**Bug catcher wand: product brief**

**Who needs it and why**
- People who dislike spiders and insects but don't want to kill them.
- They want to pick up a live animal from a wall, ceiling or corner, carry it outdoors and let it go unharmed.

**What it is**
- A hand-squeezed wand with a grip at one end and a catching head at the other. Squeezing opens the head; letting go closes it round the animal.
- No batteries.

**Use targets**
- At least 450 mm from the front of the handle to the animal.
- Overall length no more than 750 mm, mass no more than 200 g.
- Takes a spider with an 80 mm leg span.
- The rigid part of the head is no more than 80 mm across, to reach into corners.
- Stays closed with no effort from the hand, with no gap over 3 mm at the tip.
- The user can hold any opening in between; the head must not snap.
- Full opening takes no more than 50 N at the middle of the grip.
- The grip is no more than 55 mm from front to back at its middle, for small adult hands, left or right.

**Abuse and storage**
- Survives a 300 N squeeze, and 10 N sideways on the head when it is pushed against furniture.
- Hangs from a 5 mm nail and takes a 40 N tug there.
- Must close properly from 0 to 40 °C.
- A worn catching end can be changed with a household screwdriver.

**Business**
- 100,000 a year.
- A cheap product: cost decides between options that both work.

**Maker**
- A moulder of household plastics and brushware.
- At most one side action per mould.
- Assembly is by hand with simple jigs. Nobody sets or adjusts single tools.

---

## What the catch asks for

An 80 mm spider needs a mouth wider than 80 mm that shrinks to under 3 mm, on a head no wider than 80 mm. Whatever closes must give way against legs. It also has to close by itself, so a spring shuts it and the hand only opens it.

| Catching element | Verdict |
|---|---|
| Cup with a sliding floor | An 80 mm mouth plus walls exceeds the 80 mm head; the floor's edge can cut legs |
| Rigid jaws | Leave gaps on uneven walls and can crush |
| Fence of soft bristle tufts | Fans out beyond the head, and yields where it meets a leg. Chosen |

I use two rings of eight tufts, with the inner ring facing the outer ring's gaps. The inner tufts stand 92 mm out and lean 26°; the outer ones stand 103 mm out and lean 20°. Open, the inner tips leave a clear circle of 99 mm.

## Turning sixteen tufts at once

| Way to close the tufts | Verdict |
|---|---|
| Sixteen hinged fingers | 1.6 million hinges a year, fitted by hand |
| Sleeve slid over the brush | Must run most of the tufts' length. 90 mm at the tube means about 40 mm at the palm, which breaks the 55 mm grip limit |
| Rubber diaphragm, pushed and pulled at its centre | One moulding carries and turns every tuft. Chosen |

The diaphragm is a 12° cone held at its edge. A 12 mm stroke at its centre, about 24.5 mm in from the edge web, turns the section by about 29°. The inner and outer tips then lie on circles of about 6.5 and 4.4 mm radius. More stroke would only drive the tufts through one another.

The cone rises 3.8 mm between its web and its crown and is 4.5 mm thick. That ratio of 0.85 is well below the 1.4 at which a conical disc starts to snap over, so the hand should be able to hold any opening.

## A trigger that doesn't jam

The palm pushes some 60 mm below the tube.

| Trigger | Verdict |
|---|---|
| Sliding | About 43 mm of guide fits in the grip. At friction 0.3, 2 × 0.3 × 60 / 43 = 0.84 of the push is lost, so 9.8 N at the rod costs 60 N. A longer guide beside the rod would do better, but the force would still hang on friction |
| Swinging about the grip's foot | No guide to bind; multiplies travel. Chosen |

The pivot is 109 mm below the tube axis, so 6.3° gives the 12 mm stroke. The grip measures 47 to 50 mm from front to back at rest. Two pins on the rod's end ride in upright slots in the trigger and move only about 1 mm along them, so the rod runs straight.

## Spring: strong enough to shut, weak enough to squeeze

I estimate that the diaphragm resists with about 4 N when shut. The spring has 0.7 mm wire, 8 mm mean diameter and 24 active coils. Its rate is 81,500 × 0.7⁴ / (8 × 8³ × 24) = 0.2 N/mm. It is 90 mm long free, 53 mm at rest and 41 mm squeezed, which gives 7.4 and 9.8 N.

Square to the trigger's sloping back, the palm's lever is 37 mm at 60 mm below the tube: 9.8 × 109 / 37 = 29 N. At 65 mm below it is 34 N. A 0.5 N/mm spring with the same preload would take 46 N there, and over 50 N if it came out 10% strong.

## Stops where they matter

The rest stop is in the head: the hub's flange meets a sleeve in the casing. Over 20 °C, a plastic tube and steel rod of this length shift by about 0.7 mm against each other. With a rest stop in the handle, that would move the point at which the tips close. The trigger's slots therefore run on by 0.8°, or 1.5 mm at the rod.

The squeeze stop is in the handle, so a strong hand never loads the rubber. I take the 300 N grip as 150 N at the trigger's top. That puts 150 × 109 / 91 = 180 N on two hollow 8 mm pegs, or 90 N each. About 4.5 mm from the wall, this bends them to roughly 10 MPa, which is low for ABS.

## Tube and rod

The tube is 17 mm ABS with a 1.2 mm wall, 456 mm long, and weighs about 28 g. Aluminium of the same section would weigh 73 g and push the wand over 200 g. Thinner aluminium would pass and be stiffer, but it costs more and can't be solvent-cemented to an ABS head. The price of ABS is bending: 10 N at 430 mm deflects the head by about 65 mm.

The rod is 3 mm steel. Over its 463 mm free length it buckles at about 37 N; a 2 mm wire would bow at 7 N when the brush is pressed on a wall.

## Pieces, materials and processes

| Piece | Material | Process, and what it asks |
|---|---|---|
| Two shells | ABS | Moulded, parted on the middle plane; 2 mm wall, draft, one side core for the top slots |
| Trigger | ABS | Moulded, parted along its spine; a side core forms a channel that widens forward |
| Casing, retaining ring | ABS | Moulded along the axis; the ring's barbs are formed through windows in its ledge, with no side action |
| Rod end, guide bush, hub | Acetal | Moulded; low friction; tapered lead-ins; in rod end and hub the rod bottoms, which sets its depth |
| Tube | ABS | Extruded stock, sawn and cross-drilled |
| Push rod | Steel C10C | Wire, cut, chamfered, knurled at the ends, zinc plated |
| Spring | Spring steel | Coiled |
| Diaphragm | TPE, 45 Shore A | Moulded round the tufts' fused ends, which a loose plate holds at their angles |

Bought parts are the 0.3 mm polyamide filament, four 2.9 × 13 thread-forming screws, one 2.9 × 9.5 centre screw and an M3 large washer.

## Assembly with nothing to set

1. Press the hub on the rod. Cement the casing on the tube.
2. Feed the rod in from the head. From behind, add guide bush and spring, hold the spring back with a fork, and press on the rod end.
3. Hold the rod forward, seat the brush, and drive the centre screw through its washer.
4. Let go. The brush shuts, and the retaining ring passes over it and snaps on.
5. Try the wand by itself, then hook the trigger on the rod end.
6. Lay everything in the right shell, close the left shell and drive four screws.

The spring is caught between bush and rod end, so it pushes on neither shell while the handle is being closed.

## Check against the brief

| Target | Verdict |
|---|---|
| Reach 450 mm | Met: 546 mm |
| Length 750 mm | Met: about 660 mm, open or shut |
| Mass 200 g | Met by estimate: 160 to 172 g |
| 80 mm spider | Met: 99 mm clear |
| Head 80 mm | Met: 68.4 mm |
| Stays closed | To be tested: 7.4 N against about 4 N |
| Gap 3 mm | Not shown yet: about 1.4 mm nominal, and 1.4 + 1.2 = 2.6 mm with moulding scatter. Outer tufts of 100 mm would leave 2.3 mm, which scatter could take to 3.5 mm; the 3 mm more, leaning in at 9° when shut, take 2 × 3 × sin 9° = 0.9 mm off the gap. But each degree that the diaphragm turns short adds 2 × 103 × sin 1° = 3.6 mm, so its true turn and the tolerances at the rest stop have to be worked out, and the sleeve's height matched to them. Samples must still close to within 3 mm |
| Any opening, no snap | To be tested; the cone's proportions support it |
| 50 N at mid-grip | Met by calculation only when new: 25 to 34 N, or 37 N with a 10% strong spring, before friction and with a fresh diaphragm. One that has set shut could add up to 4 × 109 / 32 = 14 N and miss the limit; the force after storage is still to be worked out, and a softer TPE chosen if it is too high |
| Grip 55 mm, either hand | Met: 50 mm at most, and the grip's form is symmetrical |
| 300 N squeeze | Pegs about 10 MPa; whole handle to be tested |
| 10 N sideways | To be tested: 20 MPa in the tube at the collar, and about 18 MPa at the cross hole before stress concentration, which roughly doubles it to near ABS's yield. A smaller hole and peg or a thicker tube wall must be worked out before release |
| Nail, 40 N | About 7 mm of room; 13 MPa in the hook; to be tested |
| 0 to 40 °C | Closing point independent of tube length; rubber to be tested |
| Brush change | Prise off the ring, squeeze, undo one screw; how easily the ring's square barbs let go is to be tested |
| One side action per mould, no setting | Met |
| Cheap | Not costed |

I accept three weak spots. A hand 75 mm below the tube needs about 50 N with friction. The tube is whippy. The diaphragm is moulded open but stored shut, at its most strained; moulding it flatter would ease that if samples take a set. How flat is still to be worked out, along with the tufts' angles in the mould and the force that the hand then needs to open it. The model doesn't have this change: it shows the diaphragm at its full 12° cone.

design.py (build123d, millimetres) builds the pieces and their assembly, and ends with product, the parts list, where each made piece names the folder of its shop programs. Its other words: bodies: what moves as one, the first standing still; joins: how the copies of a body hold; joints: a tree, each at 0 in the pose drawn; holds_by: the pair that keeps a setting, or hand, or load; flexible: thin and springy; stops: copies that meet at the end of a range; loops: pins that close a linkage; followers: pushed along until they touch; springs: their two ends; order: each copy with the way it comes from, and how far; show: about six seconds of the product at work; stands: false if it is held, hung or bolted down; along: threaded on before the wire is fixed; beside: lies by the product; prop: only held or worked on; limbs: a latch, tab or flap that bends as part of its piece; posed: set so for the photo, and falls to its stop; yearly: how many are made in a year; spec: the ratings, loads, sizes and flows of such a product.

FILE: design.py
"""The palm swings the trigger against a spring and pushes a rod down the tube. The rod bulges a rubber
diaphragm, and the tufts that stand in it spread. Let go, the spring draws it hollow until the tips meet."""
from math import asin, atan2, degrees, radians, tan

from build123d import *


# The tool's own frame: x along the tube from the handle's mouth, y up the handle, z across it.
SLANT, HEIGHT = 57, 488.8
WALL, DRAFT, PLAY = 2, 1.5, 0.3

# Handle shells; an outline is a list of corners (x, y, radius)
SCALLOPS = [(-76, -99, 7), (-69.5, -89, 10), (-69, -79, 10), (-62, -71, 10), (-61.5, -61, 10), (-54.5, -53, 10)]
GRIP = [(-20.5, 15.5, 8), (-88, 18, 8), (-101.5, -5, 22), (-95, -25, 10), (-80, -36, 8), (-104, -86, 50), (-101, -123, 8),
        (-62, -116, 8), *SCALLOPS, (-54, -42, 10), (-22, -18, 10)]
FLANK, FLANK_R = [(-130, 14), (-42, 14), (-15, 17), (25, 14)], 120  # (y, half width)
EDGE_R, BLEND_R, LIP_R = 6.5, 2, 0.7
COLLAR_D, COLLAR_ROOT_D, COLLAR_L = 21, 25, 21
HOOK, HOOK_T, HOOK_W = [(-87.5, 16.5), (-86, 26.5), (-80.5, 27.5)], 4.2, 7.5
FOOT, FOOT_L, FOOT_T = (-81.5, 15.9), 14, 2.7  # thickens the wall under the hook
SLOTS, SLOT_W, SLOT_Z = [(-60.5, 14), (-83, 4)], 2.5, 6  # (x, length)
OPENING = [(-95, -130), (-90, -90), (-70, -40), (-80, 14), (-150, 14), (-150, -130)]  # for the trigger
CRADLE_X, BRACE_X, RIB_T, SEAT_L, SEAT_TIGHT = -31, -48, 1.2, 16, 0.05  # two ribs, and the tube's seat in the collar
SCREWS = [(-39.5, 9.2), (CRADLE_X, -14.5), (-72, -69), (-79, -109)]
SCREW_D, SCREW_L, PILOT_D, CLEAR_D, BOSS_D, WELL_D, WELL_FLOOR = 2.9, 13, 2.2, 3.2, 6, 6, 2.5
TONGUE_IN, TONGUE_T, TONGUE_H = 1.15, 0.8, 1.2

# Trigger
BACK = [(-15, 13, 8), (-86, 10.5, 8), (-97, -8, 20), (-88, -33, 20), (-118, -86, 60), (-113, -119.5, 8), (-15, -122, 8)]
CHEEK = [(-125, 20), (-125, -126), (-100, -126), (-97, -116), (-90, -116), (-86, -112), (-86, -85), (-57, -24), (-57, -10),
         (-70, 6), (-70, 20)]
TRIGGER_W, PIVOT, PEG_HOLE_D, PEG_L = 22, (-93, -109), 6, 3
STOP, STOP_D, STOP_SPARE = (-77, -19), 8, 0.8  # a peg of each shell, and degrees that its slot runs on past rest
PIN_X, PIN_D, PIN_ENTRY, STROKE = -78, 4, -6.5, 12  # the rod end's two pins, and the y at which they are hooked in

# Tube, rod and spring
TUBE_D, TUBE_BARE = 17, 406
TUBE_WALL, TUBE_IN_HANDLE, TUBE_IN_HEAD, TUBE_PEG_X, TUBE_HOLE_D = 1.2, 33, 17, -12, 4
ROD_D, ROD_L, KNURL_L, PRESS_D = 3, 517, 9, 2.92
SPRING_D, SPRING_WIRE, SPRING_FREE, SPRING_COILS, ARBOR_D = 8.7, 0.7, 90, 24, 6.5
END_D, END_T, END_NOSE, END_FLOOR = 10, 5, 13, 1.5
BUSH_T, BUSH_PLUG, BUSH_NOSE, GUIDE_D = 1.5, 6, 20, 3.5

# Head; HEAD_L and each _Z run from the mouth of the casing's collar
NECK_L, RIM_Z, HEAD_L, HEAD_D = 17, 26.5, 40, 68
LID_R, CONE_Z, CATCH_Z, SEAT_Z, SKIRT_T = 31.9, 27.1, 30.8, 32.5, 0.9
BARBS, BARB_W, BARB, RING_GAP, LEDGE_T = 3, 10, 0.6, 0.7, 1.5
DISC_Z, DISC_T, CONE, THICK_R = 36.5, 4.5, 12, (9, 24)  # the diaphragm's cone, and where it has its full thickness
FLEX_R, WEB_R, WEB_RISE, WEB_T = 29, 27, 2, 1.2  # the web that it turns on
FLANGE_T, LIP_H, SQUEEZE, EYE_D, EYE_T, EYE_SQUEEZE = 2.2, 1.5, 0.5, 5, 2.2, 0.3
HUB_T, HUB_L, STEM_D, CENTRE_SCREW_L = 1.5, 22, 6.4, 9.5
WASHER_D, WASHER_T = 9, 0.8  # ISO 7093 M3
TUFTS, TUFT_D, TUFT_TIP_D = 8, 3, 7.5
FILAMENT_D, BEAD_D, BEAD_H = 0.3, 4.6, 1.2
# The stroke turns both rings in by 29 degrees: their tips end on circles of about 13 and 9 mm, and none crosses the axis.
RINGS = {"Inner": dict(r=11.5, tilt=26, length=92, first=180 / TUFTS),
         "Outer": dict(r=21, tilt=20, length=103, first=0)}

ARM = Vector(PIN_X - STROKE, 0) - Vector(PIVOT)
SWING = degrees(asin((PIN_X - PIVOT[0]) / ARM.length) - atan2(ARM.X, ARM.Y))
SLOPE = tan(radians(CONE))
CROWN = WEB_RISE + (WEB_R - THICK_R[0]) * SLOPE + DISC_T / 2
HUB_X = TUBE_BARE + DISC_Z + CROWN
SHOULDER = EYE_T - EYE_SQUEEZE + HUB_T
REST_Z = DISC_Z + CROWN - SHOULDER - STROKE
LEDGE_Z = DISC_Z + WEB_T / 2
ROD_X = PIN_X + END_FLOOR
SPRING_X = PIN_X + END_T / 2
SPRING_L = -TUBE_IN_HANDLE - BUSH_T - SPRING_X
UP = (Align.CENTER, Align.CENTER, Align.MIN)


def outline(corners, inset=0):
    """A face with rounded corners, or what lies so far inside it."""
    with BuildSketch() as face:
        with BuildLine():
            FilletPolyline([c[:2] for c in corners], radius=[c[2] for c in corners], close=True)
        make_face()
        if inset:
            offset(amount=-inset)
    return face.sketch


def turned(*corners):
    """A round body from the corners of its section: (r, z), or (r, z, radius)."""
    with BuildPart() as body:
        with BuildSketch(Plane.XZ) as section:
            Polygon([c[:2] for c in corners], align=None)
            for r, z, radius in (c for c in corners if len(c) == 3):
                fillet(section.vertices().sort_by_distance((r, z, 0))[0], radius)
        revolve(axis=Axis.Z)
    return body.part


def grip(inset=0):
    """Half of the handle's solid form, which swells above the thumb, or what lies so far inside it."""
    with BuildPart() as form:
        extrude(outline(GRIP, inset), amount=20, dir=(0, 0, 1))
        draft(form.faces().filter_by(Plane.XY, reverse=True), Plane.XY, DRAFT)
        with BuildSketch(Plane.YZ):
            with BuildLine():
                flank = FilletPolyline([(y, z - inset) for y, z in FLANK], radius=FLANK_R)
                Polyline(flank @ 0, (FLANK[0][0], -1), (FLANK[-1][0], -1), flank @ 1)
            make_face()
        extrude(amount=-130, mode=Mode.INTERSECT)
        walls = form.faces().filter_by(lambda face: abs(face.normal_at().Z) < 0.1)
        fillet(walls.edges().filter_by(lambda edge: min(v.Z for v in edge.vertices()) > EDGE_R), EDGE_R - inset)
    return form.part


def collar(inset=0):
    """Half of the cone round the tube, which runs on into the handle."""
    flare, end, mouth = (COLLAR_ROOT_D - COLLAR_D) / 2 / COLLAR_L, COLLAR_L + 6, COLLAR_D / 2 - inset
    with BuildPart() as cone:
        with BuildSketch():
            Polygon((0, 0), (0, mouth), (-end, mouth + flare * end), (-end, 0), align=None)
        revolve(axis=Axis.X, revolution_arc=180)
    return cone.part


def tube_seat():
    """The collar's bore, in which the screws clamp the tube."""
    bore, end = (TUBE_D - SEAT_TIGHT) / 2, COLLAR_L + 6
    return Rot(0, 90, 0) * turned((0, 1), (bore, 1), (bore, -SEAT_L), (bore + 1.5, -end), (0, -end))


def opening():
    """The gap in the back of a shell, in which the trigger swings."""
    with BuildPart() as gap:
        with BuildSketch():
            Polygon(OPENING, align=None)
        extrude(amount=TRIGGER_W / 2 + PLAY, taper=DRAFT)
    return gap.part


def slots():
    """The openings in the top of a shell."""
    with BuildPart() as cuts:
        with BuildSketch(Plane.XZ.offset(-13)):
            for x, length in SLOTS:
                with Locations((x, SLOT_Z)):
                    RectangleRounded(length, SLOT_W, 0.8)
        extrude(amount=-10)
    return cuts.part


def seam(play=0, run_out=0):
    """The strip of the rim that carries the tongue, or its wider and longer groove."""
    with BuildSketch() as strip:
        add(outline(GRIP, TONGUE_IN - play))
        add(outline(GRIP, TONGUE_IN + TONGUE_T + 2 * play), mode=Mode.SUBTRACT)
        with Locations((-run_out, 0)):
            Polygon(OPENING, align=None, mode=Mode.SUBTRACT)
        Rectangle(2 * (COLLAR_L + 8 - run_out), COLLAR_ROOT_D + 8 - run_out, mode=Mode.SUBTRACT)
    return strip.sketch


def wells():
    """Where the screws go in through the left shell."""
    with BuildPart() as holes:
        with BuildSketch(Plane.XY.offset(WELL_FLOOR)), Locations(SCREWS):
            Circle(WELL_D / 2)
        extrude(amount=16, taper=-0.5)
        with Locations(SCREWS):
            Cylinder(CLEAR_D / 2, WELL_FLOOR, align=UP)
    return holes.part


def half_shell(boss_d):
    """What both shells share: wall, collar, hook, ribs, bosses and pegs."""
    with BuildPart() as inside:
        with BuildSketch():
            with Locations((CRADLE_X, -5), (BRACE_X, -5)):
                Rectangle(RIB_T, 70)
            with Locations(SCREWS):
                Circle(boss_d / 2)
            # ties from the two front bosses to ribs and wall, so that a push on the head doesn't prise the collar open
            with Locations([((CRADLE_X + BRACE_X) / 2, y) for _, y in SCREWS[:2]]):
                Rectangle(CRADLE_X - BRACE_X, RIB_T)
            with Locations(SCREWS[0]):
                Rectangle(RIB_T, 10, align=(Align.CENTER, Align.MIN))
            with Locations(SCREWS[1]):
                Rectangle(10, RIB_T, align=(Align.MIN, Align.CENTER))
            with Locations(FOOT):
                Rectangle(FOOT_L, FOOT_T)
        with BuildSketch(Plane.XY.offset(TRIGGER_W / 2 - PEG_L)):
            with Locations(PIVOT):
                Circle((PEG_HOLE_D - PLAY) / 2)
            with Locations(STOP):
                Circle(STOP_D / 2)
        extrude(amount=18, taper=-0.6)
        with Locations([(x, y, 0) for x, y in SCREWS + [PIVOT]]):
            Cone(PILOT_D / 2 + 0.1, PILOT_D / 2 - 0.1, 18, align=UP, mode=Mode.SUBTRACT)
        with Locations(STOP):
            Cone(STOP_D / 2 - RIB_T + 0.1, STOP_D / 2 - RIB_T - 0.1, 18, align=UP, mode=Mode.SUBTRACT)
        add(grip(WALL / 2), mode=Mode.INTERSECT)
        for x, d in ((CRADLE_X, TUBE_D - SEAT_TIGHT), (BRACE_X, SPRING_D + 2)):
            with Locations(Location((x, 0, 0), (0, 90, 0))):
                Cylinder(d / 2, 2 * RIB_T, mode=Mode.SUBTRACT)
    with BuildPart() as half:
        add([grip(), collar()])
        fillet(new_edges(grip(), collar(), combined=half.part).filter_by(lambda edge: edge.center().Z > 0.1), BLEND_R)
        with BuildSketch() as hook:
            with BuildLine():
                FilletPolyline(HOOK, radius=HOOK_T)
                offset(amount=HOOK_T / 2)
            make_face()
            with Locations(FOOT):
                Rectangle(FOOT_L, FOOT_T)
            fillet(hook.vertices().sort_by_distance((HOOK[0][0] + HOOK_T / 2, FOOT[1] + FOOT_T / 2, 0))[0], 3)
        extrude(amount=HOOK_W / 2, taper=DRAFT)
        add(opening(), mode=Mode.SUBTRACT)
        fillet(half.edges(Select.NEW).filter_by(lambda edge: min(v.Z for v in edge.vertices()) > TRIGGER_W / 2), LIP_R)  # where the hand lies
        for hollow in (grip(WALL), tube_seat()):
            add(hollow, mode=Mode.SUBTRACT)
        add(inside.part)
        add(slots(), mode=Mode.SUBTRACT)
        with Locations((TUBE_PEG_X, 0, TUBE_D / 2 - PEG_L)):
            Cone(TUBE_HOLE_D / 2 - 0.15, TUBE_HOLE_D / 2 - 0.05, PEG_L + WALL, align=UP)
            Cone(0.85, 0.75, PEG_L + 1, align=UP, mode=Mode.SUBTRACT)
    return half.part


def make_right_shell():
    with BuildPart() as shell:
        add(half_shell(BOSS_D))
        extrude(seam(), amount=TONGUE_H, dir=(0, 0, -1))
    return shell.part


def make_left_shell():
    with BuildPart() as shell:
        add(half_shell(WELL_D + 2.6))
        extrude(seam(play=0.2, run_out=1), amount=TONGUE_H + 0.2, dir=(0, 0, 1), mode=Mode.SUBTRACT)
        add(wells(), mode=Mode.SUBTRACT)
        mirror(about=Plane.XY, mode=Mode.REPLACE)
    return shell.part


def back(inset=0):
    """Half of the trigger's solid form, or of the channel in it, which widens toward the front."""
    with BuildPart() as form:
        extrude(outline(BACK, inset), amount=TRIGGER_W / 2, dir=(0, 0, 1), taper=DRAFT)
        if inset:
            split(bisect_by=Plane(Location((PIN_X, 0, TRIGGER_W / 2 - inset), (0, -0.6, 0))), keep=Keep.BOTTOM)
        fillet(form.faces().sort_by(Axis.Z)[-1].edges(), EDGE_R - inset)
    return form.part


def make_trigger():
    reach = Vector(STOP) - Vector(PIVOT)
    with BuildPart() as trigger:
        with BuildSketch():
            Polygon(CHEEK, align=None)
        extrude(amount=TRIGGER_W, taper=DRAFT)
        add(back(), mode=Mode.INTERSECT)
        add(back(WALL), mode=Mode.SUBTRACT)
        with BuildSketch():
            with Locations(PIVOT):
                Circle(PEG_HOLE_D / 2)
            # the rear end of this slot meets the stop peg and ends the squeeze
            SlotArc(CenterArc(PIVOT, reach.length, degrees(atan2(reach.Y, reach.X)), -SWING - STOP_SPARE, mode=Mode.PRIVATE), STOP_D + PLAY)
            # the rod end is hooked in from the front and lifted; on its pivot, the trigger can't let it out again
            for end in ((PIN_X, 0.5), (PIN_X + 25, PIN_ENTRY)):
                SlotArc(Line((PIN_X, PIN_ENTRY), end, mode=Mode.PRIVATE), PIN_D + PLAY)
        extrude(amount=TRIGGER_W, mode=Mode.SUBTRACT)
        mirror(about=Plane.XY)
    return trigger.part


def make_tube():
    with BuildPart() as tube:
        with BuildSketch(Plane.YZ.offset(-TUBE_IN_HANDLE)):
            Circle(TUBE_D / 2)
            Circle(TUBE_D / 2 - TUBE_WALL, mode=Mode.SUBTRACT)
        extrude(amount=TUBE_IN_HANDLE + TUBE_BARE + TUBE_IN_HEAD)
        with Locations((TUBE_PEG_X, 0, 0)):
            Hole(TUBE_HOLE_D / 2)
    return tube.part


def make_push_rod():
    with BuildPart() as rod:  # knurled at both ends
        Cylinder(ROD_D / 2, ROD_L, align=UP)
        chamfer(rod.edges().filter_by(GeomType.CIRCLE), 0.3)
    return rod.part


def make_rod_end():
    """Pressed on until the rod bottoms. Its flange seats the spring, and its pins hang in the trigger's cheeks."""
    r, seat, bore, arbor = END_D / 2, END_T / 2, PRESS_D / 2, ARBOR_D / 2
    with BuildPart() as end:
        add(turned((0, -0.3), (r - WALL - 0.1, -0.3, 0.5), (r - WALL, -seat), (r - 0.1, -seat), (r, 0), (r - 0.1, seat), (arbor, seat),
                   (arbor - 0.2, END_NOSE, 0.6), (bore + 0.3, END_NOSE), (bore, END_FLOOR + KNURL_L), (bore, END_FLOOR), (0, END_FLOOR)))
        with BuildSketch(Plane.YZ.offset(END_D / 2 - 1), Plane.YZ.rotated((0, 0, 180)).offset(END_D / 2 - 1)):
            Circle(PIN_D / 2)
        extrude(amount=(TRIGGER_W - END_D) / 2 + 1.5)
    return end.part


def make_guide_bush():
    """Plugs the tube's rear end, guides the rod and seats the spring, which so stays on the wand when the handle is open."""
    flange, plug, arbor, bore = TUBE_D / 2 - 0.3, TUBE_D / 2 - TUBE_WALL - 0.1, ARBOR_D / 2, GUIDE_D / 2
    return turned((bore, -BUSH_NOSE), (arbor - 0.25, -BUSH_NOSE, 0.5), (arbor, -BUSH_T), (flange, -BUSH_T), (flange, 0), (plug, 0),
                  (plug - 0.1, BUSH_PLUG, 0.5), (plug - BUSH_T, BUSH_PLUG), (plug - BUSH_T - 0.1, 0, 0.5), (bore + 1, 0), (bore + 0.2, -BUSH_T))


def make_spring():
    with BuildPart() as spring:  # the coil's envelope
        Cylinder(SPRING_D / 2, SPRING_L, align=UP)
        Hole(SPRING_D / 2 - SPRING_WIRE)
    return spring.part


def make_casing():
    """Socket, cone, and the skirt that nips the diaphragm's flange. The sleeve in its floor guides the hub and stops it at rest."""
    bore, neck, floor, guide = TUBE_D / 2 + 0.1, COLLAR_D / 2, TUBE_IN_HEAD + WALL, (STEM_D + PLAY) / 2
    step, skirt, nip = LID_R - BARB - 0.5, FLEX_R + 0.3, LEDGE_Z - FLANGE_T + SQUEEZE
    return turned((bore + 0.15, 0, 0.4), (neck - 0.1, 0, 0.4), (neck + 0.1, NECK_L, 1), (step - 0.1, CONE_Z, 0.5), (step, CATCH_Z, 0.3),
                  (LID_R, CATCH_Z), (LID_R, SEAT_Z, 0.4), (skirt + SKIRT_T, SEAT_Z, 0.3), (skirt + SKIRT_T, nip), (skirt, nip),
                  (skirt - 0.3, CONE_Z + 1.5, 0.5), (neck - 0.5, floor, 2), (guide + 1.7, floor, 0.5), (guide + 1.5, REST_Z),
                  (guide + 0.15, REST_Z), (guide, TUBE_IN_HEAD), (bore, TUBE_IN_HEAD))


def barb_windows():
    """The way through the ring's ledge to the square face of each barb."""
    with BuildPart() as windows:
        with BuildSketch(Plane.XY.offset(CATCH_Z)):
            Circle(LID_R + 0.05)
            Circle(LID_R - BARB - 0.5, mode=Mode.SUBTRACT)
            with PolarLocations(LID_R, BARBS):
                Rectangle(10, BARB_W + 0.6, mode=Mode.INTERSECT)
        extrude(amount=HEAD_L - CATCH_Z, taper=-0.6)
    return windows.part


def make_ring():
    """The head's rim. Its ledge bears on the diaphragm; it springs out of round until its barbs catch behind the casing's edge."""
    rim, bore, front, tip = HEAD_D / 2, LID_R + RING_GAP, LEDGE_Z + LEDGE_T, LID_R - BARB
    with BuildPart() as ring:
        add(turned((bore, RIM_Z), (tip + 0.7, RIM_Z), (tip, CATCH_Z - 0.3), (tip, front), (bore, front)))
        with BuildSketch(), PolarLocations(LID_R, BARBS):
            Rectangle(10, BARB_W)
        extrude(amount=HEAD_L, mode=Mode.INTERSECT)
        add(turned((bore, RIM_Z), (rim + 0.2, RIM_Z), (rim - 0.1, HEAD_L, 0.6), (bore - 0.1, HEAD_L, 0.6), (bore - 0.2, front, 0.4),
                   (FLEX_R + 0.2, front, 0.5), (FLEX_R + 0.2, LEDGE_Z, 0.3), (bore - 0.1, LEDGE_Z, 0.4)))
        add(barb_windows(), mode=Mode.SUBTRACT)
    return ring.part


def on_cone(r, above=0):
    """A point of the diaphragm's section, so far in front of its middle."""
    return r, WEB_RISE + (WEB_R - r) * SLOPE + above


def root(name, k):
    """Where a tuft stands in the diaphragm; z points along it."""
    ring = RINGS[name]
    r, z = on_cone(ring["r"])
    return Rot(0, 0, ring["first"] + 360 / TUFTS * k) * Pos(r, 0, z) * Rot(0, ring["tilt"], 0)


def bundle(name):
    """A tuft's outline, from the bead that its filaments are fused to."""
    face, r = DISC_T / 2, TUFT_D / 2
    return turned((0, -BEAD_H), (r, -BEAD_H), (BEAD_D / 2, -BEAD_H / 2), (BEAD_D / 2, 0), (r, 0), (r, face + 1),
                  (TUFT_TIP_D / 2, face + RINGS[name]["length"]), (0, face + RINGS[name]["length"]))


def make_tuft(name):
    start, end = DISC_T / 2 + 1, DISC_T / 2 + RINGS[name]["length"]
    with BuildPart() as tuft:
        add(bundle(name))
        # only the outer layer of filaments, which parts toward the tip
        with Locations((0, 0, start)):
            Cone(TUFT_D / 2 - FILAMENT_D, TUFT_TIP_D / 2 - FILAMENT_D, end - start, align=UP, mode=Mode.SUBTRACT)
        with Locations((0, 0, end)), PolarLocations(0, 3, angular_range=180):
            Box(2 * TUFT_TIP_D, FILAMENT_D, RINGS[name]["length"] / 2, mode=Mode.SUBTRACT)
    return tuft.part


def make_diaphragm():
    """Moulded open, round the tufts' beads. The cone is too shallow for its thickness to snap over, and the slanted web lets
    its edge spread, so its whole section turns evenly. A lip behind the casing's skirt keeps the flange, which seals nothing."""
    web, face, edge, lip, rear = WEB_T / 2, DISC_T / 2, LID_R - 0.1, FLEX_R + SKIRT_T + 0.4, WEB_T / 2 - FLANGE_T
    with BuildPart() as disc:
        add(turned((EYE_D / 2, CROWN), (EYE_D / 2, CROWN - EYE_T), (WASHER_D / 2, CROWN - EYE_T), *[on_cone(r, -face) for r in THICK_R],
                   on_cone(WEB_R, -web), (FLEX_R - web, 0), (FLEX_R - web, rear), (lip, rear), (lip, rear - LIP_H), (edge, rear - LIP_H),
                   (edge, web), (FLEX_R, web), on_cone(WEB_R, web), *[on_cone(r, face) for r in reversed(THICK_R)]))
        for name in RINGS:
            with Locations([root(name, k) for k in range(TUFTS)]):
                add(bundle(name), mode=Mode.SUBTRACT)
    return disc.part


def make_hub():
    """Pressed on until the rod bottoms. The centre screw draws the washer down on its spigot and clamps the diaphragm's eye."""
    stem, flange, face, rod = STEM_D / 2, WASHER_D / 2, HUB_T - SHOULDER, ROD_X + ROD_L - HUB_X
    return turned((SCREW_D / 2 + 0.1, 0), (EYE_D / 2 - 0.05, 0), (EYE_D / 2, face), (flange - 0.05, face, 0.5), (flange, -SHOULDER),
                  (stem, -SHOULDER), (stem - 0.2, -HUB_L, 0.4), (PRESS_D / 2 + 0.3, -HUB_L), (PRESS_D / 2, rod - KNURL_L), (PRESS_D / 2, rod),
                  (PILOT_D / 2 - 0.05, rod), (PILOT_D / 2 + 0.05, face - 0.4), (SCREW_D / 2 + 0.05, face))


def make_screw(length):
    """Pan head, thread-forming."""
    r = SCREW_D / 2
    return turned((0, 2.4), (1.8, 2.4), (2.75, 1.4), (2.75, 0), (r, 0), (r, 2.3 - length), (0.3, -length), (0, -length))


def make_washer():
    with BuildPart() as washer:
        Cylinder(WASHER_D / 2, WASHER_T, align=UP)
        Hole(CLEAR_D / 2)
    return washer.part

def make_spider():
    """The catch; no part of the tool."""
    with BuildPart() as spider:
        for x, r in ((-8, 4), (-4, 3.5), (0, 3), (4, 2)):
            with Locations((x, 0, 18)):
                Sphere(r)
        for turn, reach in [(side * a, r) for a, r in ((10, 28), (35, 22), (105, 15), (160, 29)) for side in (1, -1)]:
            with BuildLine(Plane.XZ.rotated((0, 0, turn))) as leg:
                FilletPolyline((1.5, 18), (0.7 * reach, 19), (reach, -1), radius=5)
            with BuildSketch(Plane(leg.line @ 0, z_dir=leg.line % 0)):
                Circle(0.6)
            sweep()
        split(bisect_by=Plane.XY)
    return spider.part


POSE = Pos(0, 0, HEIGHT) * Rot(0, SLANT, 0) * Rot(90, 0, 0)


def along(x):
    """The place on the tube's axis at x, with z toward the head."""
    return POSE * Pos(x, 0, 0) * Rot(0, 90, 0)


def at(x, y=0, z=0, place=POSE):
    return list((place * Pos(x, y, z)).position)


def way(x, y=0, z=0, place=POSE):
    return list((place * Pos(x, y, z)).position - place.position)


DISC = along(TUBE_BARE + DISC_Z)

if __name__ == "__main__":
    screw, inner_tuft, outer_tuft = make_screw(SCREW_L), make_tuft("Inner"), make_tuft("Outer")
    assembly = Compound(children=[
        POSE * make_right_shell(),  # Right shell-1
        POSE * make_left_shell(),  # Left shell-1
        POSE * make_trigger(),  # Trigger-1
        *[POSE * Pos(x, y, -WELL_FLOOR) * Rot(180, 0, 0) * screw for x, y in SCREWS],  # Screw
        POSE * make_tube(),  # Tube-1
        along(ROD_X) * make_push_rod(),  # Push rod-1
        along(PIN_X) * make_rod_end(),  # Rod end-1
        along(-TUBE_IN_HANDLE) * make_guide_bush(),  # Guide bush-1
        along(SPRING_X) * make_spring(),  # Spring-1
        along(TUBE_BARE) * make_casing(),  # Casing-1
        along(TUBE_BARE) * make_ring(),  # Retaining ring-1
        DISC * make_diaphragm(),  # Diaphragm-1
        along(HUB_X) * make_hub(),  # Hub-1
        along(HUB_X) * make_washer(),  # Washer-1
        along(HUB_X + WASHER_T) * make_screw(CENTRE_SCREW_L),  # Centre screw-1
        *[DISC * root("Inner", k) * inner_tuft for k in range(TUFTS)],  # Inner tuft
        *[DISC * root("Outer", k) * outer_tuft for k in range(TUFTS)],  # Outer tuft
        Pos(340, -78, 0) * make_spider(),  # Spider-1
    ])

STRIPS = {"Inner": [[(3.5, 2.4), (27, 6.8)], [(2.4, 3.5), (6.8, 27)]], "Outer": [[(2.4, -2.4), (28, 2.4)], [(2.4, 2.4), (20, 20)]]}
EACH_TUFT = [(name, k) for name in RINGS for k in range(TUFTS)]


def strip(name, k):
    xs, ys, _ = zip(*[at(x, y, 0, Rot(0, 0, 90 * (k // 2))) for x, y in STRIPS[name][k % 2]])
    radial = DISC * Rot(0, 0, RINGS[name]["first"] + 360 / TUFTS * k)
    return {"name": f"{name.lower()} flex {k + 1}", "of": "Diaphragm-1", "box": [[min(xs), min(ys), -5], [max(xs), max(ys), 15]],
            "at": at(FLEX_R, 0, 0, radial), "axis": way(0, -1, 0, radial), "range": [0, 29], "with": [f"{name} tuft-{k + 1}"]}


GREEN = "#6fd02c plastic"
FORWARD, BACKWARD, RIGHT, LEFT = way(1), way(-1), way(0, 0, 1), way(0, 0, -1)
LIMBS = [strip(*tuft) for tuft in EACH_TUFT]
product = {
    "name": "Bristle spider catcher",
    "yearly": 100000,
    "pieces": {
        "Right shell": {"folder": "right_shell", "material": "ABS", "finish": GREEN},
        "Left shell": {"folder": "left_shell", "material": "ABS", "finish": GREEN},
        "Trigger": {"folder": "trigger", "material": "ABS", "finish": GREEN},
        "Tube": {"folder": "tube", "material": "ABS", "finish": "#f2f1ea plastic"},
        "Push rod": {"folder": "push_rod", "material": "cold-heading steel C10C", "finish": "zinc steel"},
        "Rod end": {"folder": "rod_end", "material": "acetal (POM)", "finish": "black plastic"},
        "Guide bush": {"folder": "guide_bush", "material": "acetal (POM)", "finish": "black plastic"},
        "Spring": {"folder": "spring", "material": "spring steel", "finish": "steel"},
        "Casing": {"folder": "casing", "material": "ABS", "finish": GREEN},
        "Retaining ring": {"folder": "ring", "material": "ABS", "finish": GREEN},
        "Diaphragm": {"folder": "diaphragm", "material": "TPE", "finish": "black rubber"},
        "Hub": {"folder": "hub", "material": "acetal (POM)", "finish": "black plastic"},
        **{f"{name} tuft": {"bought": f"bundle of {FILAMENT_D} mm polyamide brush filament, {TUFT_D} x {ring['length']}",
                            "material": "PA6", "finish": "#b9b4da plastic", "grams": 0.6, "flexible": True} for name, ring in RINGS.items()},
        "Screw": {"bought": f"TAPPING {SCREW_D}x{SCREW_L}"},
        "Centre screw": {"bought": f"TAPPING {SCREW_D}x{CENTRE_SCREW_L}", "finish": "blackened steel"},
        "Washer": {"bought": "large washer ISO 7093 M3", "material": "steel", "finish": "blackened steel", "grams": 0.35},
        "Spider": {"bought": "toy spider", "material": "PVC", "finish": "black plastic", "grams": 1, "prop": True},
    },
    "bodies": {"handle": ["Right shell-1"], "trigger": ["Trigger-1"],
               "rod": ["Push rod-1", "Rod end-1", "Hub-1", "Washer-1", "Centre screw-1"]},
    "joins": [["Casing-1", "Tube-1", "glue"], ["Retaining ring-1", "Casing-1", "snap"],
              *[[end, "Push rod-1", "press"] for end in ("Rod end-1", "Hub-1")],
              *[["Diaphragm-1", f"{name} tuft-{k + 1}", "overmould"] for name, k in EACH_TUFT]],
    "joints": [
        {"name": "release", "type": "hinge", "on": "handle", "moves": "trigger", "at": at(*PIVOT), "axis": RIGHT, "range": [0, SWING],
         "holds_by": "hand", "posed": True},  # let go, the spring swings it back
        {"name": "push", "type": "slide", "on": "handle", "moves": "rod", "at": at(0), "axis": FORWARD, "range": [-STROKE, 0]},
    ],
    "loops": [{"type": "slot", "between": ["trigger", "rod"], "at": at(PIN_X), "axis": RIGHT, "along": way(0, 1)}],
    "limbs": LIMBS,
    "followers": [{"joint": limb["name"], "between": [limb["name"], "Washer-1"], "toward": -1} for limb in LIMBS],
    # the rest stop is in the head, so that the lengths of tube and rod don't shift the point at which the tips close
    "stops": [{"joint": "release", "at": 0, "between": ["Trigger-1", "Right shell-1"]},
              {"joint": "push", "at": -STROKE, "between": ["Hub-1", "Casing-1"]}],
    "springs": [{"copy": "Spring-1", "from": ["rod", at(SPRING_X)], "to": ["handle", at(SPRING_X + SPRING_L)]}],
    "order": [
        {"group": "brush", "steps": [{"put": ["Diaphragm-1", *[f"{name} tuft-{k + 1}" for name, k in EACH_TUFT]]}]},
        {"group": "rod", "steps": [{"put": ["Push rod-1"]}, {"put": ["Hub-1"], "from": FORWARD, "travel": 20}]},
        {"group": "wand", "steps": [
            {"put": ["Tube-1"]},
            {"put": ["Casing-1"], "from": FORWARD, "travel": 25},
            {"put": ["@rod"], "from": FORWARD, "travel": 530},
            {"put": ["Guide bush-1"], "from": BACKWARD, "travel": 60},
            {"put": ["Spring-1"], "from": BACKWARD, "travel": 50},
            # a fork holds the spring back on the bush, and a collet holds the rod, while its end is pressed on
            {"put": ["Rod end-1"], "from": BACKWARD, "travel": 20},
            {"put": ["@brush"], "from": FORWARD, "travel": 30},  # with the rod held forward until the screw is in
            {"put": ["Washer-1"], "from": FORWARD, "travel": 110},
            {"put": ["Centre screw-1"], "from": FORWARD, "travel": 110},
            # from here on the spring holds the brush shut, so the ring passes over it, and the wand is tried by itself
            {"put": ["Retaining ring-1"], "from": FORWARD, "travel": 125},
            {"put": ["Trigger-1"], "path": [way(0, -PIN_ENTRY), way(-45)]}]},
        {"put": ["Right shell-1"]},
        {"put": ["@wand"], "from": LEFT, "travel": 50},
        {"put": ["Left shell-1"], "from": LEFT, "travel": 30},
        {"put": [f"Screw-{k + 1}" for k in range(len(SCREWS))], "from": LEFT, "travel": 30},
        {"put": ["Spider-1"], "from": [0, -1, 0], "travel": 60},
    ],
    "show": [{"move": {"release": end}, "seconds": 1.5} for end in (SWING, 0, SWING, 0)],
    "stands": False,
    "beside": ["Spider-1"],
    "spec": {"grams": 160, "work": [{"drive": "release", "by": "hand", "out": "push", "travel": STROKE}],
             "loads": [{"joint": "release", "newtons": 150},  # at the trigger's top: as much as a 300 N grip at its middle
                       {"on": "Casing-1", "newtons": 10, "way": RIGHT}]},  # the head is pushed against furniture
}
